**Kick-off: two-seat garden storage bench**

Buyers with small terraces have nowhere to keep cushions and hand tools. We want a garden bench with arms and a backrest whose seat lifts to open a storage box. It stays outdoors all year without upkeep, and it should look like timber boards.

**Volume and cost:** 40,000 a year. Works cost €60 at most, including tooling spread over three years.

**Size and mass**
- Assembled: within 1.5 m long, 0.7 m deep and 1.0 m high.
- Storage: at least 180 litres.
- Seat height 390 to 490 mm; backrest leaning 10 to 18°.
- 20 kg at most without packaging.
- Flat-packed in one carton of up to 1.5 × 0.8 × 0.25 m; put together at home with ordinary hand tools.

**Loads**
- Seat: two adults, 2,400 N together, wherever they sit.
- Backrest: 350 N from each sitter.
- One arm: 600 N downward as somebody rises.
- Contents: 300 N.

**Use**
- The seat opens with 30 N at most at its front edge and stays open by itself.
- It locks with the customer's own padlock, which has a 6 mm shackle. Locked, it resists a 150 N upward pull.

**Environment:** sun, rain and frost, with parts between −20 and 50 °C. Rain falling on the seat must not run into the box.

**Standard:** EN 581 for outdoor seating.

**Shop and suppliers:** we have woodworking, sheet-metal and tube shops, welding, powder coating, plastics moulding and extrusion. Regular suppliers cover castings, textiles, rubber, fasteners, springs and fittings.

**Design reasoning**

## What two sitters do to a 1.2 m box

Two adults side by side need a seat about 1.2 m long, and a box of that length below it holds the 180 litres. The seat load must cross that length without a leg in the middle. Three cases govern:

- **Seat:** 2,400 N, about half on each long edge, or nearly all on the front edge if both perch there.
- **Backrest:** 700 N in all, 350 N to each end, trying to fold the backrest at arm height.
- **Heat:** polypropylene (PP) grows about 0.13 mm per metre and degree. A 1.23 m wall warmed from 20 to 50 °C grows 0.13 × 1.23 × 30 = 4.8 mm.

I set the test loads 11 to 17% above the brief: 2,670 N on the seat, 820 N on the backrest, 700 N on an arm and 350 N in the box. The sums below use the brief's loads.

## Choosing what carries and what only closes

| Question | Chosen | Alternative | Why it loses |
|---|---|---|---|
| Panels, about 2.6 m² | PP, hollow or ribbed | 18 mm softwood; 1 mm steel sheet | 23 kg and 20 kg before any frame, and both need upkeep or coating |
| Long seat spans | Steel tubes | PP ribs alone | To match the front tube, a solid rib 30 mm wide must be about 120 mm deep, and it creeps |
| Place of the tubes | Fixed to the side frames | Inside the lid | The front tube alone adds 1.68 × 9.81 × 392/430 = 15 N to a 16 N lift, which breaks the 30 N limit |
| Long walls | Extruded | Moulded | A large mould, where a die and a saw serve front and rear |
| Holding the seat open | Its own weight, past upright | Gas struts | They push on the lid even when it is shut, and PP creeps; the undamped fall is taken up under the weak spots |

Two moulded side frames therefore stand on the ground. Two steel beams, the floor and the backrest join them. The end boards only close the box. The long walls also stiffen the floor, and the rear one props the rear rail.

## Beams under the seat's edges

The front beam is a 25 × 35 × 1.5 mm tube standing upright. With 1,200 N spread over 1,238 mm, it sees 1,200 × 1,238/8/1,573 = 118 MPa and sags about 5 mm. The front rail has 6 mm of room above the front wall, so the wall stays unloaded, unless both sit in the middle 800 mm: then the beam sags about 7 mm. With all 2,400 N on the front edge, the simple sum gives 236 MPa and 10 mm of sag, so the rail would then rest on the wall. The lid helps, but this case needs a test. The rear beam is a 30 mm square tube, 2 mm thick.

The lid spans 380 mm between the beams. Its skin is 3.2 mm thick, and its ribs, 48 mm apart, make it 55 mm deep in the middle. One sitter's 1,200 N on a line across eight ribs gives 1,200 × 380/4/8/1,245 ≈ 11 MPa, against a short-term yield of about 25 MPa when cool and 15 MPa at 50 °C. With ribs 63 mm apart and a depth of 51 mm, six ribs would share the load, see 1,200 × 380/4/6/1,150 ≈ 17 MPa and yield in the heat.

## A lid that needs no bought hinges

Each side frame carries a 20 mm pivot with flats 14 mm apart. The lid's keyholes have 14.4 mm throats, so the lid drops on or lifts off only when upright. It opens 99.8° and leans on the uprights, 10.8° past upright.

The pivots reach 15 mm into the lid and leave 4 mm of side play each way. This also keeps the lid off the arm caps, which are more than 5 mm away. At −20 °C, with the lid pushed to one side, about 5 mm stays engaged.

## The backrest folds at the arm

Each upright bends at arm height, where the 14° lean begins. It sits on a tenon of the rear leg and is screwed at its foot, 159 mm lower. The 350 N acts about 182 mm above the tenon, so the foot pushes back with 350 × 182/159 ≈ 400 N and the tenon carries about 750 N. The uprights are therefore glass-filled PP, which is stiffer and creeps less. The tenon is plain PP like the rest of its frame, so it is the part to watch in the backrest test. A steel bar in each backrest rail takes the long span.

## Room for sun, a way out for rain

The long walls have 2.8 mm at each end, against 2.4 mm of growth. The front and rear rails are fixed near their middles and grow outward.

The seat falls 1° to the rear, into a gutter with two spouts. Trays in the side frames catch what leaves at the ends and lead it outside. There is no gasket.

## A lock that pulls on steel

A stainless hasp hangs from the lid over an eye with an 8 mm hole. The eye's bosses pass through the front rail and are screwed to the front beam, so a pull goes into steel and hardly loads the plastic rail. Two squeezed O-rings hold the hasp up while the lid moves.

## Pieces and processes at 40,000 a year

| Pieces | Material | Process | What it asks of the shape |
|---|---|---|---|
| Side frames | PP | Injection moulding, two drilled holes | Legs widen upward so that long cores can draw |
| Lid, floor | PP | Injection moulding, three hot-runner drops | Thin drafted ribs; windows under the floor's hooks |
| Arm caps, front and rear rails | PP | Injection moulding | Shells open below; slides for side holes |
| Uprights | PP-GF30 | Injection moulding | Open ribbed channels, rounded loaded corners |
| Padlock eye, hasp leaf | PP-GF30 | Injection moulding | Short slides for cross holes |
| Long walls, end boards, backrest panel and rails | PP | Extruded and sawn | One section throughout |
| Beams, backrest bars | Galvanised steel: beams S350GD, bars DX51D | Tube sawn and drilled | Holes through single walls |
| Hasp | Stainless 304 | Progressive die | Constant 1.5 mm sheet, curled for its pin |

The PP is a UV-stabilised impact copolymer coloured in the melt, so it needs no paint. Accessible edges of the legs and lid are bevelled with EN 581 in mind.

**Bought parts:** fourteen 4.8 mm thread-forming screws, eight M5 screws with rivet nuts, six steel sleeves, one rivet and two O-rings. The sleeves stop PP creep from loosening the beam screws.

## Building it at home

The works sets the rivet nuts, sleeves and hasp rivet and supplies the backrest assembled. At home, a cross-head screwdriver and an 8 mm spanner are enough.

1. Slide both long walls under the floor's hooks.
2. Build the left end, push it on and screw the floor.
3. Add the front and rear rails with their beams, then the backrest.
4. Build the right end, push it on and drive the remaining frame screws.
5. Screw the hasp's leaf under the lid.
6. Drop the lid upright onto its pivots.

## Check against the brief

| Target | Verdict |
|---|---|
| Outside size | Met: 1,325 × 618 × 885 mm |
| 180 litres | Met: about 200 litres below the lid's ribs |
| Seat height, lean | Met: 433 to 441 mm; 14° |
| 20 kg | **Missed:** estimated 22.2 kg, of which steel tube is 5.3 kg. Losing 2.2 kg of plastic would cost strength. Question to the buyer: may it weigh 22.2 kg, plus the closing damper and perhaps a thicker front beam? |
| Carton | Each piece fits, the longest being 1,298 mm; packing the whole kit is to be tested |
| Home assembly | Met with two hand tools |
| Seat, 2,400 N | To be tested, also at 50 °C, where the lid's ribs see 11 MPa and yield at about 15 MPa, and above all with both sitters in the middle 800 mm of the front edge, where the simple sum gives 2,400 × (1,238/4 − 800/8)/1,573 ≈ 320 MPa. DX51D has no guaranteed yield strength, so both beams are in dearer S350GD, with 350 MPa. The 2,670 N test load gives 356 MPa, so the front beam needs a thicker wall, or proof of what the lid and front wall carry |
| Backrest, arm, contents | To be tested, also at 50 °C; sitters who lean on the backrest's top rail raise the force at each upright's foot from 400 N to 350 × 300/159 ≈ 660 N and put 700 × 1,106/8/627 ≈ 154 MPa into the upper bar, whose DX51D must give way to a guaranteed grade |
| Lift, stay open | Met by calculation: 16 N; rests past upright |
| Padlock | 6 mm shackle passes the 8 mm hole; the 150 N pull is to be tested |
| −20 to 50 °C | Walls and lid have room to grow. The front rail has 2.8 mm at each end against 2.4 mm of growth, and the rear rail 2.5 mm against 2.3 mm, so both must be shortened or their moulding scatter worked out. The floor is screwed at both ends and pushes the frames' feet apart by about 5 mm at 50 °C, pulls them together by about 6 mm at −20 °C, and the backrest's rails push the uprights apart by about 4 mm; this, cold impact and hot creep are to be tested |
| Rain on the seat | To be tested |
| No upkeep outdoors | Not shown: the PP is UV-stabilised, but the tubes' sawn and drilled edges are bare steel, whose protection has to be settled |
| EN 581 | To be tested |
| €60 | Not costed; extruded planks and moulded pivots serve it, while the closing damper and the beams' S350GD add to it |

**Weak spots, all still open:**
- A dropped lid lands with about 7 J and has no damper. It can crush fingers or hit a child's head, so a safe closing is **missed**. The lid needs a damper that brakes only its closing, sized for 16 × 0.43 ≈ 6.9 N·m; that adds a bought part. Its type, its place, its hold in the PP and how the lid still lifts off its pivots have to be worked out.
- Driven rain can enter round the uprights and rear legs; the gaps there need a seal.
- PP loses much of its stiffness in heat, so the load ratings are for short loads on a cool bench. The brief's loads apply up to 50 °C, so the lid's ribs are sized for that heat, at some cost in weight and storage, and the backrest test, which loads the tenons, is also run at 50 °C. Longer loads have to be worked out from creep data.
- Draft is only 0.6°, some hidden ribs thin to 1.2 mm, and a few junctions are thick enough to risk sink marks; filling and release have to be proved before the moulds are cut.

**Open points, none yet in the model that follows:**
- Holding up release: closing damper, the front beam's strength, proof of the tenons' strength at 50 °C.
- Also needed before release: the buyer's answer on weight, a costing against the €60, and the other changes and tests named above.

design.py (build123d, millimetres) builds the pieces and their assembly, and ends with product, the parts list, where each made piece names the folder of its shop programs. Its other words: bodies: what moves as one, the first standing still; joins: how the copies of a body hold; joints: a tree, each at 0 in the pose drawn; after: joints that move first; holds_by: the pair that keeps a setting, or hand, or load; stops: copies that meet at the end of a range; order: each copy with the way it comes from, and how far; show: about six seconds of the product at work; carries: the load of its use; yearly: how many are made in a year; spec: the ratings, loads, sizes and flows of such a product; turn: leaves its place by turning. Part 1 of 2:

FILE: design.py
"""Garden storage bench: moulded polypropylene frame, extruded double-wall planks, hinged seat."""
from functools import cache
from math import acos, asin, atan2, cos, degrees, hypot, radians, sin, sqrt, tan

from build123d import *


WALL = 3  # moulded wall
DRAFT = 0.6
LEAN = 3.5  # legs and long walls lean inward
TILT = LEAN + 1  # leg cores, arm caps and arm screws point this far back from upright
SEAT_FALL = 1
BACK_LEAN = 14
GAP = 0.3  # play between mouldings
FIT = 0.2  # play on each side of a tube, tongue or shaft in its socket
GROWTH = 2.5  # steel tubes tie the two ends; the long plastic pieces have this room at each end for sun and scatter
LEAD_L, LEAD_ANGLE = 4, 20  # flared mouth of a tube's socket
POST_D = 5  # posts under floor and seat, where the melt enters
TAPER, SLOPE = tan(radians(DRAFT)), tan(radians(LEAN))

# Thread-forming pan-head screws 4.8
SCREW_D, SCREW_L, HEAD_D, HEAD_H = 4.8, 19, 9.1, 4
PILOT_D, CLEAR_D, BOSS_D, DRIVER_D = 3.8, 5.4, 9.6, 11
ARM_SCREW_L, HEX_AF, HEX_H, HEX_FLANGE = 50, 8, 4.3, (10.5, 0.9)  # ISO 7053 head, for a spanner in the arm's window

# ISO 7045 screws in flat-head M5 rivet nuts hold the steel tubes
BOLT_D, BOLT_L, BOLT_HEAD_D, BOLT_HEAD_H = 5, 16, 9.5, 3.7
NUT_HOLE, NUT_BODY, NUT_NECK, NUT_DEPTH, NUT_THREAD, NUT_HEAD_D, NUT_HEAD_H = 7, 6.9, 5.6, 12, 5.5, 10, 1
SLEEVE_D, SLEEVE_BORE, SLEEVE_L = 7, 5.5, 3  # where a screw passes through plastic, it tightens on a steel sleeve

# Side frame: x counts outward from the legs' inner face
LEG_X, LEG_W, LEG_EDGE, SMALL_EDGE = 594, 59, 6, 1.5
FOOT_Y = 305
WINDOW_R, WINDOW_Y, WINDOW_Z = 3450, -3212, -165  # the arc along which a leg widens
PARTING = 18
RAIL_IN, RAIL_OUT, RAIL_EDGE, RAIL_LOW, RAIL_FALL = -3, 47, 4, 387, 2
STRIP_OUT, STRIP_LOW, STRIP_SEAM, STRIP_LINE, RAIL_LINE = 43.5, 353.5, 7, 365, 9
SILL_LOW, SILL_TOP = 50, 76
BRIDGE_W, BRIDGE_H, HAUNCH = 28, 28, ((145, 560.5), (190, 525))
BRIDGE_FLANGE, BRIDGE_FLANGES = 4.2, ((-165, 0), (20, 10))  # under the arm cap: front end and drop of each
TOP_GUSSET_Y, TOP_GUSSET = 150, (8, 48, 130)  # leads the flanges' pull into the rear leg's inner wall: width, length and depth
LEDGE_IN, LEDGE_LOW, LEDGE_Y = -25, 371, 120  # its ribs carry the seat's ends
TRAY_YS, TRAY_CELLS, TRAY_RIB, TRAY_FALL = (-192, 127.5), 7, 2.2, 2  # between them, trays lead rain out through the seam
CHUTE = (-221.5, 402)  # leads rain from the front rail to the trays
TRAY = Plane(Pos(STRIP_OUT, 0, RAIL_LOW - STRIP_SEAM) * Rot(-RAIL_FALL, TRAY_FALL, 0))
REBATE_X, REBATE_LOW, REBATE_TOP, REBATE_PLAY = 41, 75, 362, 2  # takes the end boards, with 3 to spare above them
CELL_LOW, SILL_CELLS, RIB = 366.6, 6, 2.6
GUSSET_IN, GUSSET_T, GUSSET_W, GUSSETS = 8, 2.2, 12.5, 9  # brace the legs' free edges and guide the long walls
HOLLOW_Z, PARTITION_YS, FOOT_RIB_Y = 435, (198.5, 203, 226.5), 276  # hollow leg tops and feet
KEY_LOW, KEY_TOP, KEY_L, KEY_T, LEG_RIB_ZS = 530, 558, 20, 3, (482, 544)  # hollow tenon of the rear leg that carries the upright
KEY_BEVEL, KEY_RELIEF, MORTISE_GUSSET = 3.4, 1.2, 4.5  # its bevels bear on gussets in the mortise's corners, and its front stands clear
STRONG_RIB, BOSS_RIB_LOW, BRACKET_LOW, BRACKET_TOP = 3.7, 365, 370, 410
UPRIGHT_BOSS, LUG_T = (232.5, 385), 4  # y and z of the upright's screw
SOCKET_FLOOR, TAB_W, TIE_U = CELL_LOW - REBATE_TOP, 22, -14  # a beam's end slides in over a tab and is screwed to it

# Arm cap: two arcs, each as centre y, crown z, radius
ARM_TOP, ARM_LOW = (-155, 663, 1070), (-170, 626, 1350)
ARM_W, ARM_FRONT, ARM_REAR, ARM_EDGE, ARM_CORNER, ARM_STEP = 72, -281, 275, 4, 7, (0.8, 7.5)
ARM_X = PARTING + BRIDGE_W / 2
ARM_AT = Pos(0, 0, 585) * Rot(-TILT, 0, 0)
ARM_RIB_H, ARM_RIB_YS, ARM_SCREW_YS, ARM_TUBE_H = 9, range(-240, 241, 30), (-120, 120), 34
ARM_SEAT = WALL + ARM_RIB_H  # the cap's ribs lie on the frame

# Planks
PLANK_T, PLANK_PITCH, PLANK_GAP, PLANK_EDGE, NECK, PLANKS = 16, 91, 5, 1.5, 3, 3
SKIN, WEB, CELL_R, PLANK_CELLS = 1.2, 1, 0.7, 3
BACK_PANEL_WEB, BACK_PANEL_CELLS = 1.2, 4  # closer webs where sitters lean
WALL_SET, WALL_FOOT, WALL_TONGUE = 14, 11, 18  # plank faces behind the legs' faces; neck below and above
FLANGE_W, FLANGE_T = 6, 2.2  # runs under the floor's hooks
BOARD_L, BOARD_TONGUE, BOARD_LIP = 540, 11, 2
END_U = REBATE_X - PLANK_T - GAP
END_X = LEG_X + END_U  # the floor ends here
WALL_X = END_X - GROWTH  # long walls and front rail end here
WALL_H = WALL_FOOT + PLANKS * PLANK_PITCH - PLANK_GAP + WALL_TONGUE

# Floor
FLOOR_LOW, FLOOR_TOP, FLOOR_PROUD, FLOOR_LIP = 53, 70, 2.5, 4
FLOOR_T, FLOOR_RIB, FLOOR_RIM, FLOOR_RIM_Y = 3, 2.1, 14, 250
FLOOR_BELLY, FLOOR_BELLY_X, FLOOR_BELLY_Y, FLOOR_RAMP = 18, 580, 262, 78  # the ribs deepen toward the middle
FLOOR_COLUMNS, FLOOR_RIB_YS = 20, (-273, -165, -55, 55, 165, 273)
FLOOR_SCREW_U, FLOOR_SCREW_Y, HOOK_W, HOOK_RAMP = 12, 190, 30, (6, 1.5)
DRAIN_D, DRAIN_XS, DRAIN_Y = 6, (277, 586), 110
WALL_Y = FOOT_Y - FLOOR_TOP * SLOPE - WALL_SET
WALL_AT = Pos(0, -WALL_Y, FLOOR_TOP) * Rot(-LEAN, 0, 0)

# Front rail: heights along the wall, from the floor's top
CAP_LOW, CAP_TOP, CAP_PROUD, CAP_BEVEL, CAP_SET = 285, 330, 1, 7, 1.4
BADGE_X, BADGE_H, BADGE = -530, 310, (70, 23, 1.2)
CAP_CELLS, CAP_RISE, CAP_SAG = 24, 2, 6  # the top sheds rain forward; the beam may sag so far before the wall is loaded
CAP_FACE_T, CAP_ROOF_T, CAP_NOSE_T = 3.2, 2.5, 3.6  # walls matched so that the rail shrinks straight
LAND_W, LAND_RAMP = 5, 2  # the seat's rib lies on a low land of the deck, over the middle of the beam
RUNNEL_X, RUNNEL_FLOOR, NOSE_X = 574, 2.5, 565  # both rails have a runnel under the seat's ends, and no nose over the trays

# Steel beam behind the front rail
FRONT_BEAM, FRONT_BEAM_T, FRONT_BEAM_L, FRONT_BEAM_SET, FRONT_BEAM_H, CAP_NOSE = (25, 35), 1.5, 1298, 19.7, 318.5, 10
FRONT_BEAM_AT = WALL_AT * Pos(0, FRONT_BEAM_SET + FRONT_BEAM[0] / 2, FRONT_BEAM_H)

# Seat lid: sizes from the hinge axis; it passes between the arm caps also when the sun has lengthened it
HINGE_Y, HINGE_Z = 158, 420.5
LID_L, LID_FRONT, LID_REAR, LID_TOP, LID_LOW, LID_EDGE = 1168, -430, 14, 13, -20, 3
GROOVE_PITCH, GROOVE_W, GROOVE_DEPTH = 97, 3, 1
LID_T, LID_SKIRT, LID_RIB, LID_COLUMNS, LID_CHEEK, LID_HEEL = 3.2, 3.5, 2.3, 24, 13, 9
GROOVE_RIB = 2.6  # thicker under a groove, which hides its sink mark
LID_CELL_R = 1.5  # no notch where the loaded ribs cross
LID_BELLY, LID_BELLY_X, LID_BELLY_SET, LID_RAMP = 22, 560, (58, 36), 55  # the ribs deepen toward the middle, enough for a sitter at 50 C
LID_AT = Pos(0, HINGE_Y, HINGE_Z) * Rot(-SEAT_FALL, 0, 0)

# The seat turns on a flatted pivot of each frame; it drops onto them, or lifts off, only when it stands upright
PIVOT_D, PIVOT_FLATS, PIVOT_L, KEYHOLE_L = 20, 14, 22, 19  # the pivots' tips limit its side play, and stay in when frost shortens it
HUB_CORE_D, HUB_CORE = 4, (-11, 8.2)  # cores out the corners in front of a keyhole

# Hasp and eye for a padlock with a 6 mm shackle
HASP_W, HASP_H, HASP_T, HASP_R, HASP_SLOT = 48, 31, 1.5, 6, (11, 3.6, 26)
HASP_PIN_D, HASP_PIN_HOLE, HASP_PIN_HEAD, CURL_R, CURL_ANGLE = 3, 3.1, (5.3, 1.8), 1.65, 270
RING_CORD, RING_GAP = 1.5, 1.2  # two squeezed O-rings keep the hasp where it is put
KNUCKLE_L, KNUCKLE_W, KNUCKLE_DROP = 84, 7, 3.6
LEAF_D, LEAF_SCREW = 19, (33, 10.5)  # the knuckles' plate under the seat
EYE_Y, EYE_Z, EYE_D, EYE_HOLE, EYE_T = -282, 391, 17, 8, 4.4
EYE_PLATE, EYE_SCREW_X, PAD_D, PAD_Z = (40, 22), 13, 4, 381  # behind the hasp
LEAF_AT = LID_AT * Pos(0, LID_FRONT, LID_LOW - KNUCKLE_DROP)
HASP_AT = Pos(LEAF_AT.position)
EYE_AT = WALL_AT * Pos(0, 0, FRONT_BEAM_H)

# Rear rail on its steel beam
STRIP = ((32, 48), (95, 37))  # front and rear edge of the strip behind the seat, from the beam's centre
EAVE_H, NOSE_H, REAR_RIBS, REAR_RIB_PITCH = 328, 29, 12, 96
GUTTER_W, GUTTER_LOW, SPOUT_X, SPOUT_W, SPOUT_FALL = 14, 7, 288, 20, 4  # rain from the seat leaves through the eave
BEAM, BEAM_T, BEAM_Y, BEAM_L, BEAM_SCREW_XS = 30, 2, 146, 1267, (-40, 40)
BEAM_AT = Pos(0, BEAM_Y, CELL_LOW + BEAM / 2)

# Backrest: sizes along the slope, from the uprights' knee
KNEE_Y, KNEE_Z, UPRIGHT_X, UPRIGHT_D, UPRIGHT_H, UPRIGHT_EDGE = 202, 582, 553, 37, 312, 4
UPRIGHT_LOW, UPRIGHT_FOOT, UPRIGHT_WALL, ARM_NOTCH = 367, 403, 3.5, (-13, 21)
UPPER_BRACES, LOWER_BRACES, BRACE_SET, CORE_R = 8, 5, 5, 1.5
BACK_H, BACK_RAIL_H, BACK_SET, BACK_PITCH, BACK_L = 296, 47, 1.2, 65, 2 * (UPRIGHT_X - GAP)
BACK_WALL, BACK_WEB, BACK_GROOVE = 2, 1.5, 10
BAR_D, BAR_H, BAR_T, BAR_L, BAR_SCREW_X = 30, 15, 1, 1170, 573  # steel tube in each rail
BAR_S = BACK_RAIL_H - BACK_GROOVE - BACK_WEB - GAP - BAR_H / 2
BACK_AT = Pos(0, KNEE_Y, KNEE_Z) * Rot(-BACK_LEAN, 0, 0)

# The open lid lies on the uprights' knees, past upright; the raised hasp meets the lid's edge
KNEE = (KNEE_Y - HINGE_Y, KNEE_Z - HINGE_Z)
LID_OPEN = 90 - SEAT_FALL + degrees(atan2(*KNEE) - asin(LID_TOP / hypot(*KNEE)))
HASP_OPEN = 90 + SEAT_FALL + degrees(acos((CURL_R + HASP_T) / KNUCKLE_DROP))


def leg_out(z):
    return FOOT_Y - z * SLOPE


def leg_in(z):
    return WINDOW_Y + sqrt(WINDOW_R**2 - (z - WINDOW_Z) ** 2)


def seat_z(y, level=LID_LOW):
    """Height of the shut lid's underside, or of another of its levels."""
    return HINGE_Z + level - (y - HINGE_Y) * tan(radians(SEAT_FALL))


def rail_low(y):
    """Lower edge of the seat rail, above the seam."""
    return RAIL_LOW - y * tan(radians(RAIL_FALL))


def upright_y(z):
    """Front face of an upright below its knee."""
    return KNEE_Y + (KNEE_Z - z) * SLOPE


def yz(place, y, z):
    return tuple((place * Pos(0, y, z)).position)[1:]


def rect(a0, a1, b0, b1):
    return [(a0, b0), (a1, b0), (a1, b1), (a0, b1)]


def spans(ribs, rib):
    """The gaps between ribs of one thickness."""
    return [(a + rib / 2, b - rib / 2) for a, b in zip(ribs, ribs[1:])]


def spaced(half, count):
    return [half * (2 * k / count - 1) for k in range(count + 1)]


def at_x(x):
    return Plane.YZ.offset(x)


def drafted(plane, outlines, depth, angle=DRAFT, mode=Mode.ADD):
    """Extrudes a sketch, or lists of corners, from a plane; it narrows on its way, or widens if the angle is negative."""
    faces = outlines.faces() if isinstance(outlines, Sketch) else [Face(Wire.make_polygon(o)) for o in outlines]
    solids = [Solid.extrude(face, (0, 0, depth)) for face in faces]
    if angle:
        solids = [s.draft(s.faces().sort_by(Axis.Z)[1:-1], Plane.XY, angle if depth > 0 else -angle) for s in solids]
    add([plane * s for s in solids], mode=mode)


def disc(d, *places):
    with BuildSketch(mode=Mode.PRIVATE) as sketch:
        with Locations(*(places or [(0, 0)])):
            Circle(d / 2)
    return sketch.sketch


def rounded(corners, r):
    with BuildSketch(mode=Mode.PRIVATE) as sketch:
        Polygon(*corners, align=None)
        fillet(sketch.vertices(), r)
    return sketch.sketch


def placed(place, corners):
    return [yz(place, *corner) for corner in corners]


def arch(arc, drop, mode, own=Location()):
    """Trims to the inside or the outside of one of the arm's arcs, lowered by drop."""
    y, crown, r = arc
    add(own * Pos(0, y, crown - r) * Rot(0, 90, 0) * Solid.make_cylinder(r - drop, 400, Plane.XY.offset(-200)), mode=mode)


def arm_plane(x, y, arc, drop, own=Location()):
    """A plane square to the arm's screws, through a point of one of its arcs."""
    z = arc[1] - arc[2] + sqrt((arc[2] - drop) ** 2 - (y - arc[0]) ** 2)
    return Plane(own * Pos(x, y, z) * Rot(-TILT, 0, 0))


def arm_seat(x, y, own=Location()):
    return arm_plane(x, y, ARM_LOW, BRIDGE_H + 1, own)


# ---------------------------------------------------------------- side frame

def leg_outline(inset, low, high):
    with BuildSketch(mode=Mode.PRIVATE) as sketch:
        Polygon((100, low), (leg_out(low) - inset, low), (leg_out(high) - inset, high), (100, high), align=None)
        with Locations((WINDOW_Y, WINDOW_Z)):
            Circle(WINDOW_R + inset, mode=Mode.SUBTRACT)
    return sketch.sketch


def long_edges(part, end):
    return part.faces().sort_by(Axis.X)[end].edges().sort_by(SortBy.LENGTH)[-2:]


def between_legs(low, top, inset, fall=(0, 0)):
    """Outline from leg to leg; its lower and upper edge may fall to the rear."""
    corners = ((-1, low, fall[0]), (1, low, fall[0]), (1, top, fall[1]), (-1, top, fall[1]))
    heights = [(side, z - side * leg_in(z) * tan(radians(f))) for side, z, f in corners]
    return [(side * (leg_in(z) + inset), z) for side, z in heights]


@cache
def leg_room(low, high, wall=WALL):
    """The inside of the rear leg, open toward the box."""
    with BuildPart() as room:
        drafted(at_x(LEG_W - wall), leg_outline(WALL + 0.5, low, high), -LEG_W - 25, -DRAFT)
        chamfer(long_edges(room, -1), LEG_EDGE - wall + 1.2)
    return room.part


def front(shape):
    return shape.mirror(Plane.XZ)


def bridge_outline(inset):
    """Side view of the bridge under the arm, with its haunch at the rear leg."""
    (y0, z0), (y1, z1) = HAUNCH
    with BuildSketch(mode=Mode.PRIVATE) as sketch:
        Polygon(*rect(-y1, y1, 500, 690), align=None)
        with Locations((ARM_LOW[0], ARM_LOW[1] - ARM_LOW[2])):
            Circle(ARM_LOW[2] - BRIDGE_H + inset, mode=Mode.SUBTRACT)
        Polygon((y0, z0 + 1.3 * inset + 0.5), (y1, z1 + 1.3 * inset), (y1, 690), (y0, 690), align=None)
    return sketch.sketch


@cache
def frame_body():
    with BuildPart() as body:
        # legs
        for depth in (LEG_W - PARTING, -PARTING):
            drafted(at_x(PARTING), leg_outline(0, -20, 690), depth)
        chamfer(long_edges(body, -1), LEG_EDGE)
        chamfer(long_edges(body, 0), SMALL_EDGE)
        mirror(about=Plane.XZ)
        split(bisect_by=Plane.XY)
        # seat rail with its set-back strip and their seams, and the sill
        top = seat_z(0, LID_TOP)
        with BuildPart():
            drafted(at_x(PARTING), [between_legs(RAIL_LOW, top, 2, (RAIL_FALL, SEAT_FALL))], RAIL_OUT - PARTING)
            drafted(at_x(PARTING), [between_legs(SILL_LOW, SILL_TOP, 2)], RAIL_OUT - PARTING)
            outer = edges().group_by(Axis.X)[-1].filter_by(lambda e: e.length > 100).sort_by(Axis.Z)
            chamfer([*outer[:2], outer[3]], RAIL_EDGE)
        for depth in (STRIP_OUT - PARTING, RAIL_IN - PARTING):
            drafted(at_x(PARTING), [between_legs(STRIP_LOW, top if depth < 0 else RAIL_LOW + 15, 2, (0, SEAT_FALL))], depth)
        seams = [between_legs(RAIL_LOW - STRIP_SEAM - 1, RAIL_LOW, -0.5, (RAIL_FALL, RAIL_FALL)), between_legs(STRIP_LINE - 1.5, STRIP_LINE + 1.5, -0.5)]
        drafted(at_x(STRIP_OUT), seams, -0.8, 50, Mode.SUBTRACT)
        drafted(at_x(RAIL_OUT), [between_legs(top - RAIL_LINE - 1, top - RAIL_LINE + 1, -0.5, (SEAT_FALL, SEAT_FALL))], -0.6, 50, Mode.SUBTRACT)
        drafted(at_x(PARTING), [between_legs(SILL_LOW, SILL_TOP, 2)], -PARTING)
        # room for the rear rail's end under the seat rail's eave, and the ledge
        (fore, aft), behind, under = TRAY_YS, HINGE_Y + PIVOT_FLATS, CELL_LOW + BEAM - 2 * GAP
        eave = [(y, seat_z(y, LID_TOP) - WALL) for y in (KNEE_Y + 10, behind)]
        room = [(LEDGE_Y, STRIP_LOW - 5), (KNEE_Y + 10, STRIP_LOW - 5), *eave, (behind, seat_z(behind) + 4), (LEDGE_Y, seat_z(behind) + 4)]
        drafted(at_x(0), [room], RAIL_IN - 1, -DRAFT, Mode.SUBTRACT)
        ledge = [(fore + 30, LEDGE_LOW), (aft + RIB, LEDGE_LOW), (aft + RIB, under), (LEDGE_Y, under), *[(y, seat_z(y)) for y in (LEDGE_Y, fore + 30)],
                 (fore + 30, rail_low(fore) - 0.5), (fore - WALL, rail_low(fore) - 0.5), (fore - WALL, rail_low(fore) - STRIP_SEAM)]
        drafted(at_x(0), [ledge], LEDGE_IN)
        # bridge under the arm, with a seat for each screw head; its flanges under the cap tie the legs' side walls
        seats = [placed(arm_seat(0, y).location, rect(-7, 7, 0, 6)) for y in ARM_SCREW_YS]
        for outlines in (bridge_outline(0), seats):
            drafted(at_x(PARTING), outlines, BRIDGE_W)
        for start, drop in BRIDGE_FLANGES:
            with BuildSketch(mode=Mode.PRIVATE) as flange:
                Polygon(*rect(start, 170, 500, 690), align=None)
                with Locations((ARM_TOP[0], ARM_TOP[1] - ARM_TOP[2])):
                    Circle(ARM_TOP[2] - ARM_SEAT - drop - BRIDGE_FLANGE, mode=Mode.SUBTRACT)
                    if drop:
                        Circle(ARM_TOP[2] - ARM_SEAT - drop, mode=Mode.INTERSECT)
            for depth in (LEG_W - PARTING, -PARTING):
                drafted(at_x(PARTING), flange.sketch, depth)
        arch(ARM_TOP, ARM_SEAT, Mode.INTERSECT)
    return body.part


def along_upright(n0, n1, low, high):
    """Side view of a strip along the upright's lower arm, n0 to n1 behind its front face."""
    return [(upright_y(z) + n, z) for n, z in rect(n0, n1, low, high)]


def bevelled(n0, n1, low, high, bevel):
    """A rectangle whose two front corners are cut off."""
    return [(n0 + bevel, low), (n1, low), (n1, high), (n0 + bevel, high), (n0, high - bevel), (n0, low + bevel)]


def key_outline(inset):
    edge, bevel = UPRIGHT_WALL - 0.25 + inset, KEY_BEVEL - inset * (2 - sqrt(2))
    return [(upright_y(z) + n, z) for n, z in bevelled(edge + KEY_RELIEF, UPRIGHT_D - edge, KEY_LOW + inset, KEY_TOP - inset, bevel)]


def level_rib(y0, y1, z, rib=RIB):
    return rect(y0, y1, z - rib / 2, z + rib / 2)


BEAM_SOCKETS = ((FRONT_BEAM_AT, FRONT_BEAM, END_U + GAP), (BEAM_AT, (BEAM, BEAM), 0))  # place, section and mouth
TIES = [place * Pos(TIE_U, 0, -h / 2) for place, (w, h), mouth in BEAM_SOCKETS]

def tray_spans():
    fore, aft = TRAY_YS
    pitch = (aft - fore + TRAY_RIB) / TRAY_CELLS
    return [(fore + k * pitch, fore + (k + 1) * pitch - TRAY_RIB) for k in range(TRAY_CELLS)]


@cache
def frame_trays():
    """The trays' troughs: they fall outward and open in the seam; their inner ends stay as a lip."""
    with BuildPart() as troughs:
        outlines = [[(a, LEDGE_LOW), (b, LEDGE_LOW), (b, rail_low(b) - 0.3), (a, rail_low(a) - 0.3)] for a, b in tray_spans()]
        drafted(at_x(RAIL_OUT + 1), outlines, LEDGE_IN + WALL - RAIL_OUT - 1)
        split(bisect_by=TRAY)
    return troughs.part

@cache
def frame_pockets():
    """All that is cored out of the frame from the box's side."""
    floor, mouth = LEG_W - WALL, LEDGE_IN - 5
    with BuildPart() as pockets:
        # legs, with ribs behind the end boards and gussets along their free edges
        add([front(leg_room(FLOOR_LOW + 1, HOLLOW_Z - WALL)), leg_room(FLOOR_LOW + 1, 690)])
        back = PARTITION_YS[-1] + WALL + 0.3
        closed = [(100, HOLLOW_Z - WALL), (back, HOLLOW_Z - WALL), (back + 270 * tan(radians(TILT + DRAFT)), HOLLOW_Z + 267), (100, HOLLOW_Z + 267)]
        drafted(at_x(floor), [closed], mouth - floor - 5, mode=Mode.SUBTRACT)
        levels = [REBATE_LOW + (k + 0.5) * PLANKS * PLANK_PITCH / GUSSETS for k in range(GUSSETS)]
        gussets = [level_rib(side * (leg_out(z) - GUSSET_W), side * FOOT_Y, z, GUSSET_T) for z in levels for side in (-1, 1)]
        drafted(at_x(floor), [level_rib(-FOOT_Y, FOOT_Y, z, GUSSET_T) for z in levels], END_U + GAP - floor, mode=Mode.SUBTRACT)
        drafted(at_x(floor), gussets, GUSSET_IN - floor, mode=Mode.SUBTRACT)
        # socket of the front beam, hung on the leg's walls
        w, h = FRONT_BEAM[0] / 2 + FIT, FRONT_BEAM[1] / 2
        ribs = [rect(side * w, side * (w + STRONG_RIB), -h - 1, 70) for side in (-1, 1)]
        ribs += [rect(-60, 60, -h - SOCKET_FLOOR, -h), rect(-60, w + 1, h + 2 * FIT, h + 2 * FIT + STRONG_RIB)]
        drafted(at_x(floor), [placed(FRONT_BEAM_AT, rib) for rib in ribs], END_U + GAP - floor, mode=Mode.SUBTRACT)
        # the upright's screw boss, and the bracket against which a sitter's back pushes its foot
        y, z = UPRIGHT_BOSS
        drafted(at_x(floor), [rect(y - RIB / 2, y + RIB / 2, BOSS_RIB_LOW, BRACKET_TOP), level_rib(upright_y(z) - 1, FOOT_Y, z)], END_U + GAP - floor, mode=Mode.SUBTRACT)
        drafted(at_x(END_U), disc(BOSS_D, UPRIGHT_BOSS), floor - END_U, -DRAFT, Mode.SUBTRACT)
        drafted(at_x(END_U), disc(PILOT_D, UPRIGHT_BOSS), floor - END_U)
        face = (UPRIGHT_W - SMALL_EDGE + floor - END_U) * TAPER - FIT
        ribs = [level_rib(PARTITION_YS[-1], FOOT_Y, z) for z in LEG_RIB_ZS] + [along_upright(face - STRONG_RIB, face, BRACKET_LOW, HOLLOW_Z)]
        ribs += [along_upright(-30, face - 1, z, z + RIB) for z in (BRACKET_LOW, seat_z(KNEE_Y) - RIB)]
        drafted(at_x(floor), ribs, -floor, mode=Mode.SUBTRACT)
        # feet
        with BuildPart():
            add([leg_room(WALL, SILL_LOW + 0.5), front(leg_room(WALL, SILL_LOW + 0.5))])
            rib = [(-FOOT_Y, -5), (-FOOT_RIB_Y - 1.5, -5), (-FOOT_RIB_Y + 2.5, FLOOR_LOW + 5), (-FOOT_Y, FLOOR_LOW + 5)]
            drafted(at_x(floor), [rib, rect(FOOT_RIB_Y - RIB, FOOT_RIB_Y, -5, FLOOR_LOW)], mouth - floor - 5, mode=Mode.SUBTRACT)
        # rebate for the end boards, shelf for the floor, cells of the sill
        half = BOARD_L / 2 + REBATE_PLAY
        drafted(at_x(REBATE_X), [rect(-half, half, REBATE_LOW, REBATE_TOP)], mouth - REBATE_X, -DRAFT)
        half = WALL_Y + FLOOR_PROUD + 2
        drafted(at_x(END_U + GAP), [rect(-half, half, FLOOR_LOW, REBATE_LOW + 2)], mouth - END_U, -DRAFT)
        cells = [rect(a, b, FLOOR_LOW + 0.7, REBATE_LOW - WALL) for a, b in spans(spaced(leg_in(SILL_TOP) + 1, SILL_CELLS), RIB)]
        drafted(at_x(RAIL_OUT - WALL), cells, mouth - RAIL_OUT, -DRAFT)
        # cells of the seat rail: over and under the trays, the rear beam's socket, and round the pivot's hollow root
        beam, root = BEAM / 2 + FIT, PIVOT_FLATS / 2 + 0.7
        lower = ((BEAM_Y - beam, BEAM_Y + beam), (BEAM_Y + beam + STRONG_RIB, FOOT_Y))
        cells = [[(a, CELL_LOW), (b, CELL_LOW), (b, seat_z(b) - WALL), (a, seat_z(a) - WALL)] for a, b in lower]
        floors = [[(y, seat_z(y) + 1) for y in ends] for ends in ((BEAM_Y - beam, HINGE_Y - root), (HINGE_Y + root, FOOT_Y))]
        floors += [[(y, rail_low(y) - 1.5) for y in (a + 0.7 if k else -FOOT_Y, b - 0.7)] for k, (a, b) in enumerate(tray_spans())]
        cells += [[*ends, *[(y, seat_z(y, LID_TOP) - 3.6) for y, z in ends[::-1]]] for ends in floors]
        cells += [rect(HINGE_Y - root + RIB, HINGE_Y + root - RIB, seat_z(HINGE_Y) + 1, HINGE_Z - PIVOT_D / 2 - 0.7)]
        with BuildPart():
            below = [rect(a + 0.5 if k else -FOOT_Y, b - 0.5, REBATE_TOP - 1, HOLLOW_Z) for k, (a, b) in enumerate(tray_spans())]
            drafted(at_x(STRIP_OUT - WALL), below, mouth - STRIP_OUT, -DRAFT)
            split(bisect_by=TRAY.offset(-WALL), keep=Keep.BOTTOM)
            drafted(at_x(RAIL_OUT - WALL), cells, mouth - RAIL_OUT, -DRAFT)
            drafted(at_x(RAIL_OUT), [between_legs(STRIP_LOW, HOLLOW_Z + 10, -0.3)], mouth - RAIL_OUT - 5, -DRAFT, Mode.INTERSECT)
            drafted(at_x(STRIP_OUT - WALL), [rect(TRAY_YS[1] + 1, FOOT_Y, STRIP_LOW, rail_low(BEAM_Y) + WALL)], 10, -DRAFT, Mode.SUBTRACT)
        with BuildSketch(mode=Mode.PRIVATE) as hollow:
            with Locations((HINGE_Y, HINGE_Z)):
                RectangleRounded(PIVOT_FLATS - 2 * WALL, PIVOT_D - 2 * WALL + 0.4, 2.5)
        drafted(at_x(RAIL_OUT - WALL), hollow.sketch, mouth - RAIL_OUT, -DRAFT)
        for place, (w, h), u in BEAM_SOCKETS:
            drafted(at_x(u + LEAD_L), [placed(place, rect(-w / 2 - FIT, w / 2 + FIT, 1 - h / 2, h / 2 + FIT))], -LEAD_L, -LEAD_ANGLE)
    return pockets.part


@cache
def frame_top_core():
    """The hollows of the leg tops and of the bridge, drawn out upward; a cross wall stands behind each wall of the tenon."""
    with BuildPart() as core:
        add([leg_room(HOLLOW_Z, 700, 2), front(leg_room(HOLLOW_Z, 700, 2))])
        with BuildPart(mode=Mode.INTERSECT):
            fore, aft, back = PARTITION_YS
            for y, length, low in ((70 - leg_in(HOLLOW_Z), 180, -14), (fore, 180, -3), (back, back - aft, -3)):
                drafted(Plane(Pos(0, y, HOLLOW_Z) * Rot(-TILT, 0, 0)).offset(low), [rect(4.45, LEG_W - 4.45, -length, 0)], 290, -0.55)
        width, length, depth = TOP_GUSSET
        drafted(arm_plane(0, TOP_GUSSET_Y, ARM_TOP, 0), [[(0, 0), (width, 0), (0, length)]], -depth, -DRAFT, Mode.SUBTRACT)
        with BuildPart():
            drafted(arm_plane(ARM_X, 0, ARM_LOW, BRIDGE_H).offset(-50), [rect(-10.5, 10.5, -200, 195)], 170, -DRAFT)
            drafted(at_x(0), bridge_outline(WALL + 0.3), LEG_W, 0, Mode.INTERSECT)
            for y in ARM_SCREW_YS:
                seat = arm_seat(ARM_X, y)
                drafted(seat.offset(ARM_TUBE_H), disc(BOSS_D + 0.6), -ARM_TUBE_H, -DRAFT, Mode.SUBTRACT)
                drafted(seat.offset(-1), disc(CLEAR_D - 0.3), ARM_TUBE_H + 2, -DRAFT)
    return core.part


def floor_screws():
    return [(FLOOR_SCREW_U, -FLOOR_SCREW_Y), (FLOOR_SCREW_U, FLOOR_SCREW_Y)]


@cache
def frame_foot_core():
    """The hollow toe of the front foot and the holes for the floor's screws, drawn out downward."""
    with BuildPart() as core:
        with BuildSketch(mode=Mode.PRIVATE) as toe:
            Polygon(*rect(2.7, LEG_W - 2.7, 0, 22), align=None)
            chamfer(toe.vertices().group_by(Axis.Y)[0].sort_by(Axis.X)[-1], LEG_EDGE - 1.5)
        drafted(Plane(Pos(0, 2.7 - FOOT_Y, 0) * Rot(-TILT, 0, 0)), toe.sketch, SILL_LOW + 4)
        split(bisect_by=Plane.XY.offset(SILL_LOW + 0.5), keep=Keep.BOTTOM)
        drafted(Plane.XY.offset(FLOOR_LOW + 1), disc(CLEAR_D, *floor_screws()), -FLOOR_LOW - 3, -TILT - 1)
    return core.part


@cache
def frame_moulding():
    with BuildPart() as frame:
        add(frame_body())
        # tenon for the upright and pivot for the seat
        drafted(Plane.YZ, rounded(key_outline(0), CORE_R + GAP), -KEY_L)
        drafted(Plane.YZ, [key_outline(KEY_T)], -KEY_L, -DRAFT, Mode.SUBTRACT)
        with BuildSketch(mode=Mode.PRIVATE) as pivot:
            with Locations((HINGE_Y, HINGE_Z)):
                Circle(PIVOT_D / 2)
                Rectangle(PIVOT_FLATS, PIVOT_D, mode=Mode.INTERSECT)
        drafted(at_x(RAIL_IN), pivot.sketch, -PIVOT_L)
        for core in (frame_pockets(), frame_trays(), frame_top_core(), frame_foot_core()):
            add(core, mode=Mode.SUBTRACT)
        # the beams' tabs, which meet the rivet nuts' heads, and the chute
        for place, (w, h), u in BEAM_SOCKETS:
            tab = rect(-TAB_W / 2, TAB_W / 2, -h / 2 - tab_low(u), -h / 2 - NUT_HEAD_H + (u - TIE_U) * TAPER)
            drafted(at_x(u), [placed(place, tab)], LEDGE_IN - u)
        (y0, z0), y1 = CHUTE, TRAY_YS[0] - 1.5
        drafted(at_x(LEG_W - WALL), [[(y0, z0), (y0, z0 - 4), (y1, rail_low(y1) - 2), (y1, rail_low(y1) + 2)]], LEDGE_IN - LEG_W + WALL)
    return frame.part


def tab_low(u):
    """How far a tab's underside lies below its beam."""
    return SOCKET_FLOOR - (REBATE_X - u) * TAPER - 0.2


@cache
def make_side_frame_right():
    with BuildPart() as frame:
        add(frame_moulding())
        for tie in TIES:
            drafted(Plane(tie), disc(SLEEVE_D), -SOCKET_FLOOR, 0, Mode.SUBTRACT)
    return frame.part


def make_side_frame_left():
    return make_side_frame_right().mirror(Plane.YZ)


# ---------------------------------------------------------------- arm cap

IN_ARM = ARM_AT.inverse()


def arm_block(inset, drop):
    """The cap's skirt, its set-back crown, or its inside; open at the bottom."""
    nose, tail = [arm_plane(0, y, ARM_LOW, 0, IN_ARM).origin.Y for y in (ARM_FRONT, ARM_REAR)]
    with BuildSketch(mode=Mode.PRIVATE) as plan:
        with Locations((0, (nose + tail) / 2)):
            RectangleRounded(ARM_W - 2 * inset + 1, tail - nose - 2 * inset, ARM_CORNER - inset)
    with BuildPart() as block:
        drafted(Plane.XY.offset(-15), plan.sketch, 120, 1)
        arch(ARM_TOP, drop, Mode.INTERSECT, IN_ARM)
        chamfer(block.faces().sort_by(Axis.Z)[-1].edges(), ARM_EDGE - 0.6 * inset)
    return block.part


@cache
def arm_room():
    """Inside of the cap, with cross ribs and two screw bosses."""
    with BuildPart() as room:
        add(arm_block(WALL, WALL))
        with BuildPart(mode=Mode.SUBTRACT):
            for y in ARM_RIB_YS:
                drafted(arm_plane(0, y, ARM_TOP, 1, IN_ARM), [rect(-ARM_W, ARM_W, -1, 1)], -20)
            arch(ARM_TOP, ARM_SEAT, Mode.SUBTRACT, IN_ARM)
        for y in ARM_SCREW_YS:
            tip = arm_seat(0, y, IN_ARM).offset(ARM_TUBE_H)
            drafted(tip, disc(BOSS_D), 40, -DRAFT, Mode.SUBTRACT)
            with BuildPart():
                drafted(tip, disc(PILOT_D), 40)
                arch(ARM_TOP, WALL, Mode.INTERSECT, IN_ARM)
    return room.part


def make_arm_cap():
    with BuildPart() as cap:
        add(arm_block(0, 0))
        arch(ARM_TOP, ARM_STEP[1], Mode.INTERSECT, IN_ARM)
        add(arm_block(ARM_STEP[0], 0))
        arch(ARM_LOW, 0, Mode.SUBTRACT, IN_ARM)
        add(arm_room(), mode=Mode.SUBTRACT)
    return cap.part


# ---------------------------------------------------------------- extruded planks and rails

def cells(d0, d1, h0, h1, count=1, web=WEB):
    """Hollows of a double wall, parted by webs."""
    pitch = (h1 - h0 + web) / count
    with Locations(((d0 + d1) / 2, (h0 + h1) / 2)), GridLocations(0, pitch, 1, count):
        RectangleRounded(d1 - d0, pitch - web, CELL_R, mode=Mode.SUBTRACT)


def plank_face(low, high):
    Polygon((NECK + 1, low), (PLANK_EDGE, low), (0, low + PLANK_EDGE), (0, high - PLANK_EDGE), (PLANK_EDGE, high), (NECK + 1, high), align=None)


def plank_section(pitch, below, above, count=PLANK_CELLS, web=WEB):
    """Three planks in one double wall, with a set-back neck below and above."""
    face = pitch - PLANK_GAP
    height = below + PLANKS * pitch - PLANK_GAP + above
    with BuildSketch(mode=Mode.PRIVATE) as section:
        Polygon(*rect(NECK, PLANK_T, 0, height), align=None)
        for k in range(PLANKS):
            low = below + k * pitch
            plank_face(low, low + face)
            cells(SKIN, PLANK_T - SKIN, low + SKIN, low + face - SKIN, count, web)
            cells(NECK + SKIN, PLANK_T - SKIN, low - PLANK_GAP if k else FLANGE_T + 1, low)
        cells(NECK + SKIN, PLANK_T - SKIN, height - above, height - SKIN)
    return section.sketch


def wall_section():
    with BuildSketch() as section:
        add(plank_section(PLANK_PITCH, WALL_FOOT, WALL_TONGUE))
        toe = PLANK_T + FLANGE_W
        Polygon((PLANK_T - 1, 0), (toe, 0), (toe, toe * SLOPE + FLANGE_T), (PLANK_T - 1, (PLANK_T - 1) * SLOPE + FLANGE_T), align=None)
        Polygon((0, 0), (0, -1), (2 * toe, -1), (2 * toe, 2 * toe * SLOPE), align=None, mode=Mode.SUBTRACT)
    return section.sketch


def board_section():
    """One plank, with a groove below and a tongue above."""
    with BuildSketch() as section:
        Polygon(*rect(NECK, PLANK_T, 0, PLANK_PITCH), align=None)
        Polygon(*rect(NECK, PLANK_T - BOARD_LIP - GAP, PLANK_PITCH, PLANK_PITCH + BOARD_TONGUE), align=None)
        plank_face(PLANK_GAP, PLANK_PITCH)
        Polygon(*rect(NECK - GAP, PLANK_T - BOARD_LIP, 0, BOARD_TONGUE + GAP), align=None, mode=Mode.SUBTRACT)
        cells(SKIN, PLANK_T - SKIN, BOARD_TONGUE + GAP + SKIN, PLANK_PITCH - SKIN, PLANK_CELLS)
        cells(NECK + SKIN, PLANK_T - BOARD_LIP - GAP - SKIN, PLANK_PITCH, PLANK_PITCH + BOARD_TONGUE - SKIN)
    return section.sketch


def back_panel_section():
    neck = (BACK_H - 2 * (BACK_RAIL_H - BACK_GROOVE) - PLANKS * BACK_PITCH + PLANK_GAP) / 2
    return plank_section(BACK_PITCH, neck, neck - 2 * GAP, BACK_PANEL_CELLS, BACK_PANEL_WEB)


def back_rail_section():
    """A rail with a cell for the steel tube and a groove for the panel."""
    depth, bar, groove = UPRIGHT_D - 2 * BACK_SET, BAR_S - BAR_H / 2 - GAP, BACK_RAIL_H - BACK_GROOVE
    with BuildSketch() as section:
        Rectangle(depth, BACK_RAIL_H, align=Align.MIN)
        chamfer(section.vertices().group_by(Axis.Y)[0], 2)
        chamfer(section.vertices().group_by(Axis.Y)[-1], 1)
        Polygon(*rect(NECK - GAP, PLANK_T + GAP, groove, BACK_RAIL_H), align=None, mode=Mode.SUBTRACT)
        cells(BACK_WALL, depth - BACK_WALL, BACK_WALL, bar - BACK_WEB)
        cells(BACK_WALL, depth - BACK_WALL, bar, groove - BACK_WEB)
        cells(PLANK_T + GAP + BACK_WEB, depth - BACK_WALL, groove, BACK_RAIL_H - BACK_WALL)
    return section.sketch


def profile(section, length):
    with BuildPart() as piece:
        extrude(Plane.YZ * section, length / 2, both=True)
    return piece.part


def make_wall_panel():
    return profile(wall_section(), 2 * WALL_X)


def make_end_board():
    return profile(board_section(), BOARD_L)


def make_back_panel():
    return profile(back_panel_section(), BACK_L)


def make_back_rail():
    return profile(back_rail_section(), BACK_L)


# ---------------------------------------------------------------- floor but for its edge

HOOK_XS = [(a + b) / 2 for a, b in spans(spaced(END_X - 2, FLOOR_COLUMNS), 0)[1:10:4]]
HOOK_XS += [-x for x in HOOK_XS]
HOOK_Y = WALL_Y - PLANK_T - FLANGE_W - GAP
FLOOR_BOSSES = [(side * (LEG_X + u), y) for u, y in floor_screws() for side in (-1, 1)]
FLOOR_POSTS = [(x, 0) for x in spaced(END_X - 2, FLOOR_COLUMNS)[4::6]]


@cache
def floor_pockets():
    """The cells between the ribs, the windows under the hooks, whose ends lead the walls in, and the drain holes."""
    skin = Plane.XY.offset(-FLOOR_T)
    edge = WALL_Y + FLOOR_PROUD - WALL + FLOOR_RIB / 2 + 0.3
    columns = spans(spaced(END_X - 2, FLOOR_COLUMNS), FLOOR_RIB)
    with BuildPart() as pockets:
        drafted(skin, [rect(*x, *y) for x in columns for y in spans((-edge, *FLOOR_RIB_YS, edge), FLOOR_RIB)], -40, -DRAFT)
        drafted(skin, disc(BOSS_D + 0.4, *FLOOR_BOSSES), FLOOR_LOW - FLOOR_TOP + FLOOR_T, mode=Mode.SUBTRACT)
        drafted(Plane.XY, disc(PILOT_D - 0.3, *FLOOR_BOSSES), -20, -DRAFT)
        drafted(skin, disc(POST_D + 0.5, *FLOOR_POSTS), -40, mode=Mode.SUBTRACT)
        windows = [rect(x - HOOK_W / 2 - 1, x + HOOK_W / 2 + 1, side * HOOK_Y, side * (HOOK_Y + FLANGE_W)) for x in HOOK_XS for side in (-1, 1)]
        (run, rise), roof = HOOK_RAMP, FLANGE_T + GAP
        with BuildPart():
            drafted(Plane.XY.offset(roof + rise), windows, -roof - rise - FLOOR_T - 1, -DRAFT)
            flat, ends = HOOK_W / 2 - run, HOOK_W / 2
            tongues = [[(x - ends, roof + rise), (x - flat, roof), (x + flat, roof), (x + ends, roof + rise)] for x in HOOK_XS]
            drafted(Plane.XZ.offset(-FOOT_Y), tongues, 2 * FOOT_Y, 0, Mode.SUBTRACT)
        drafted(Plane.XY, disc(DRAIN_D, *[(side * x, y) for x in DRAIN_XS for side in (-1, 1) for y in (-DRAIN_Y, DRAIN_Y)]), -FLOOR_T - 1, 0)
    return pockets.part

def make_floor():
    height, edge, lip = FLOOR_TOP - FLOOR_LOW, WALL_Y + FLOOR_PROUD, WALL_Y - NECK + GAP
    with BuildPart() as floor:
        drafted(Plane.XY.offset(-height), [rect(-END_X, END_X, -FOOT_Y, FOOT_Y)], height)
        with BuildSketch(Plane.YZ):
            Polygon((-edge - height * SLOPE, -height), (edge + height * SLOPE, -height), (edge, 0), (-edge, 0), align=None)
        extrude(amount=END_X + 1, both=True, mode=Mode.INTERSECT)
        drafted(Plane.XY.offset(-height), [rect(-FLOOR_BELLY_X, FLOOR_BELLY_X, -FLOOR_BELLY_Y, FLOOR_BELLY_Y)], -FLOOR_BELLY, FLOOR_RAMP)
        # lips in front of the long walls, hooks behind them, a rim that holds the end boards, and caps over the screws
        drafted(Plane.XY, [rect(1 - END_X, END_X - 1, side * lip, side * (lip + WALL)) for side in (-1, 1)], FLOOR_LIP, LEAN)
        rim = END_X - height * TAPER
        drafted(Plane.XY, [rect(side * rim, side * (rim - WALL), -FLOOR_RIM_Y, FLOOR_RIM_Y) for side in (-1, 1)], FLOOR_RIM)
        drafted(Plane.XY, disc(BOSS_D, *FLOOR_BOSSES), FLOOR_T)
        hooks = [rect(x - HOOK_W / 2, x + HOOK_W / 2, side * (HOOK_Y - WALL), side * (HOOK_Y + FLANGE_W - 1)) for x in HOOK_XS for side in (-1, 1)]
        drafted(Plane.XY, hooks, FLANGE_T + GAP + WALL, 1)
        add(floor_pockets(), mode=Mode.SUBTRACT)
    return floor.part


# ---------------------------------------------------------------- front rail

DECK_LOW, DECK_REAR = FRONT_BEAM_H + FRONT_BEAM[1] / 2, FRONT_BEAM_SET + FRONT_BEAM[0] + FIT
CAP_ROOF = Plane(Pos(0, CAP_SET, CAP_TOP) * Rot(degrees(atan2(CAP_RISE, FRONT_BEAM_SET - WALL - CAP_SET)), 0, 0))
EYE_SCREWS = [(-EYE_SCREW_X, 0), (EYE_SCREW_X, 0)]
EYE = yz(EYE_AT.inverse(), EYE_Y, EYE_Z)
EYE_SEAT = (FRONT_BEAM_H - EYE_PLATE[1] / 2 - CAP_LOW) * TAPER - CAP_PROUD


def front_rail_underside():
    """From the rail's lower edge, up its rear wall, over the beam and down the nose that hooks behind it."""
    nose = DECK_LOW - CAP_NOSE
    return [(FRONT_BEAM_SET - 0.55, CAP_LOW), (FRONT_BEAM_SET, DECK_LOW), (DECK_REAR, DECK_LOW), (DECK_REAR + 0.15, nose), (DECK_REAR + CAP_NOSE_T, nose)]


@cache
def front_rail_room():
    """The groove over the wall panel, the cells above it, and the cuts in the nose's ends."""
    roof = WALL_H + CAP_SAG
    fore = (roof - CAP_LOW) * TAPER - CAP_PROUD + CAP_FACE_T
    with BuildPart() as room:
        drafted(Plane.XY.offset(roof), [rect(-END_X, END_X, fore, PLANK_T + FIT)], -30, -DRAFT)
        outlines = [rect(a, b, fore + 0.1, PLANK_T + 0.1) for a, b in spans(spaced(WALL_X - 2.6, CAP_CELLS), 1.7)]
        drafted(Plane.XY.offset(roof), outlines, CAP_TOP - roof)
        split(bisect_by=CAP_ROOF.offset(-CAP_ROOF_T), keep=Keep.BOTTOM)
        drafted(Plane.XY.offset(DECK_LOW), [rect(side * NOSE_X, side * END_X, DECK_REAR - 5, DECK_REAR + 10) for side in (-1, 1)], -2 * CAP_NOSE, -DRAFT)
    return room.part


def front_rail_holes():
    """For the bosses of the padlock eye."""
    with BuildPart() as holes:
        drafted(Plane.XZ.offset(-FRONT_BEAM_SET).shift_origin((0, FRONT_BEAM_SET, FRONT_BEAM_H)), disc(BOSS_D + 2 * FIT, *EYE_SCREWS), 30, -DRAFT)
    return holes.part


def make_front_rail():
    """A cap over the front wall, with a deck on the beam that carries the seat."""
    step, top = FRONT_BEAM_SET - WALL, DECK_LOW + WALL
    aft, fore = [FRONT_BEAM_SET + (FRONT_BEAM[0] + side * LAND_W) / 2 for side in (1, -1)]
    land = placed(WALL_AT.inverse(), [(y, seat_z(y)) for y, z in placed(WALL_AT, [(aft, DECK_LOW + 4), (fore, DECK_LOW + 4)])])
    deck = [(DECK_REAR + CAP_NOSE_T - 0.2, top), (aft + LAND_RAMP, top), *land, (fore - LAND_RAMP, top), (step, top)]
    face = [(h * TAPER - CAP_PROUD, CAP_LOW + h) for h in (CAP_TOP - CAP_LOW - 2, CAP_BEVEL)]
    with BuildPart() as rail:
        with BuildSketch(Plane.YZ):
            Polygon(*front_rail_underside(), *deck, (step - 0.2, CAP_TOP + CAP_RISE), (CAP_SET, CAP_TOP), *face, (CAP_SET, CAP_LOW), align=None)
        extrude(amount=END_X, both=True)
        drafted(Plane.XY.offset(CAP_LOW - 1), [rect(-WALL_X, WALL_X, -10, 60)], 70, mode=Mode.INTERSECT)
        add([front_rail_room(), front_rail_holes()], mode=Mode.SUBTRACT)
        runnels = [rect(side * RUNNEL_X, side * (LEG_X + 5), step - 1, DECK_REAR + 5) for side in (-1, 1)]
        drafted(Plane.XY.offset(DECK_LOW + RUNNEL_FLOOR), runnels, 5, -DRAFT, Mode.SUBTRACT)
        # badge field
        with BuildSketch(Plane.XZ.offset(CAP_PROUD - BADGE[2] - (BADGE_H - CAP_LOW) * TAPER)):
            with Locations((BADGE_X, BADGE_H)):
                SlotOverall(*BADGE[:2])
        extrude(amount=2, mode=Mode.SUBTRACT)
    return rail.part


def make_padlock_eye():
    """A staple whose bosses pass through the front rail and are screwed to the beam; the hasp hangs against two pads."""
    (w, h), back = EYE_PLATE, Plane.XZ.offset(-EYE_SEAT)
    with BuildPart() as eye:
        drafted(back, [rect(-EYE_T / 2, EYE_T / 2, EYE[1] - EYE_D / 2, EYE[1] + EYE_D / 2)], EYE_D / 2 - EYE[0] + EYE_SEAT)
        fillet(eye.edges().filter_by(Axis.X).group_by(Axis.Y)[0], EYE_D / 2 - 0.5)
        drafted(at_x(-EYE_T), disc(EYE_HOLE, EYE), 2 * EYE_T, 0, Mode.SUBTRACT)
        with BuildSketch(mode=Mode.PRIVATE) as plate:
            RectangleRounded(w, h, WALL)
        drafted(back, plate.sketch, WALL)
        tip, height = yz(EYE_AT.inverse(), HASP_AT.position.Y - CURL_R, PAD_Z)
        drafted(back, disc(PAD_D, (-EYE_SCREW_X, height), (EYE_SCREW_X, height)), EYE_SEAT - tip - 0.12, 3)
        drafted(back, disc(BOSS_D, *EYE_SCREWS), EYE_SEAT - FRONT_BEAM_SET)
        drafted(back, disc(PILOT_D - 0.3, *EYE_SCREWS), EYE_SEAT - FRONT_BEAM_SET, -DRAFT, Mode.SUBTRACT)
    return eye.part


# ---------------------------------------------------------------- rear rail, and the steel tubes

REAR_END = LEG_X - GROWTH


def rear_wall(d, h):
    return yz(BEAM_AT.inverse() * Rot(0, 0, 180) * WALL_AT, d, h)


def rear_rail_underside():
    (y0, z0), (y1, z1) = STRIP
    nose, back, low = -BEAM / 2 - NUT_HEAD_H, BEAM / 2 + GAP, GUTTER_LOW - WALL
    return [*[(nose - 0.02 + z * TAPER, z) for z in (BEAM / 2 - NOSE_H, BEAM / 2)], (back, BEAM / 2), (back + 0.2, low), (y0 + WALL, low),
            (y0 + WALL + 0.6, z0 - WALL - 0.4), (y1 - 1, z1 - WALL), rear_wall(NECK - FIT, EAVE_H - 1.5), rear_wall(NECK - FIT, CAP_LOW)]


def rear_rail_holes():
    """In the middle, so that the rail is free to grow along the beam; each sleeve stands proud of a spot face."""
    places = [(x, 0) for x in BEAM_SCREW_XS]
    with BuildPart() as holes:
        drafted(Plane.XZ.offset(BEAM / 2), disc(SLEEVE_D - 0.1, *places), 60, -DRAFT)
        drafted(Plane.XZ.offset(BEAM / 2 + NUT_HEAD_H + SLEEVE_L - FIT), disc(BOLT_HEAD_D + 1, *places), 60, -DRAFT)
    return holes.part


def rear_nose_cuts():
    with BuildPart() as cuts:
        drafted(Plane.XY.offset(BEAM / 2), [rect(side * NOSE_X, side * END_X, -BEAM + 8, 0) for side in (-1, 1)], -BEAM, -DRAFT)
    return cuts.part


def spout_floor(y):
    return GUTTER_LOW - (y - STRIP[0][0]) * tan(radians(SPOUT_FALL))


def spout_room(way):
    """The passages from the gutter through the eave: their upper half opens to the front (-1), their lower half to the rear (1)."""
    (y0, z0), (step, ridge, eave) = STRIP[0], rear_rail_underside()[5:8]
    level, slope = BEAM / 2 + WALL, (ridge[1] - eave[1]) / (eave[0] - ridge[0])
    meet = (ridge[1] + slope * ridge[0] - level) / (slope + TAPER)
    fore, start, end, aft = [(y, level + y * TAPER) for y in (-100, y0 - 1, meet, 200)]
    upper = [fore, end, ridge, step, (fore[0], z0 - 2)]
    lower = [*[(y, spout_floor(y)) for y in (start[0], aft[0])], aft, start]
    with BuildPart() as room:
        outlines = [rect(x - SPOUT_W / 2, x + SPOUT_W / 2, -20, z0) for x in (-SPOUT_X, SPOUT_X)]
        drafted(Plane.XZ.offset(-start[0] if way > 0 else -eave[0]), outlines, -way * 170, -DRAFT)
        drafted(at_x(-LEG_X), [lower if way > 0 else upper], 2 * LEG_X, 0, Mode.INTERSECT)
    return room.part
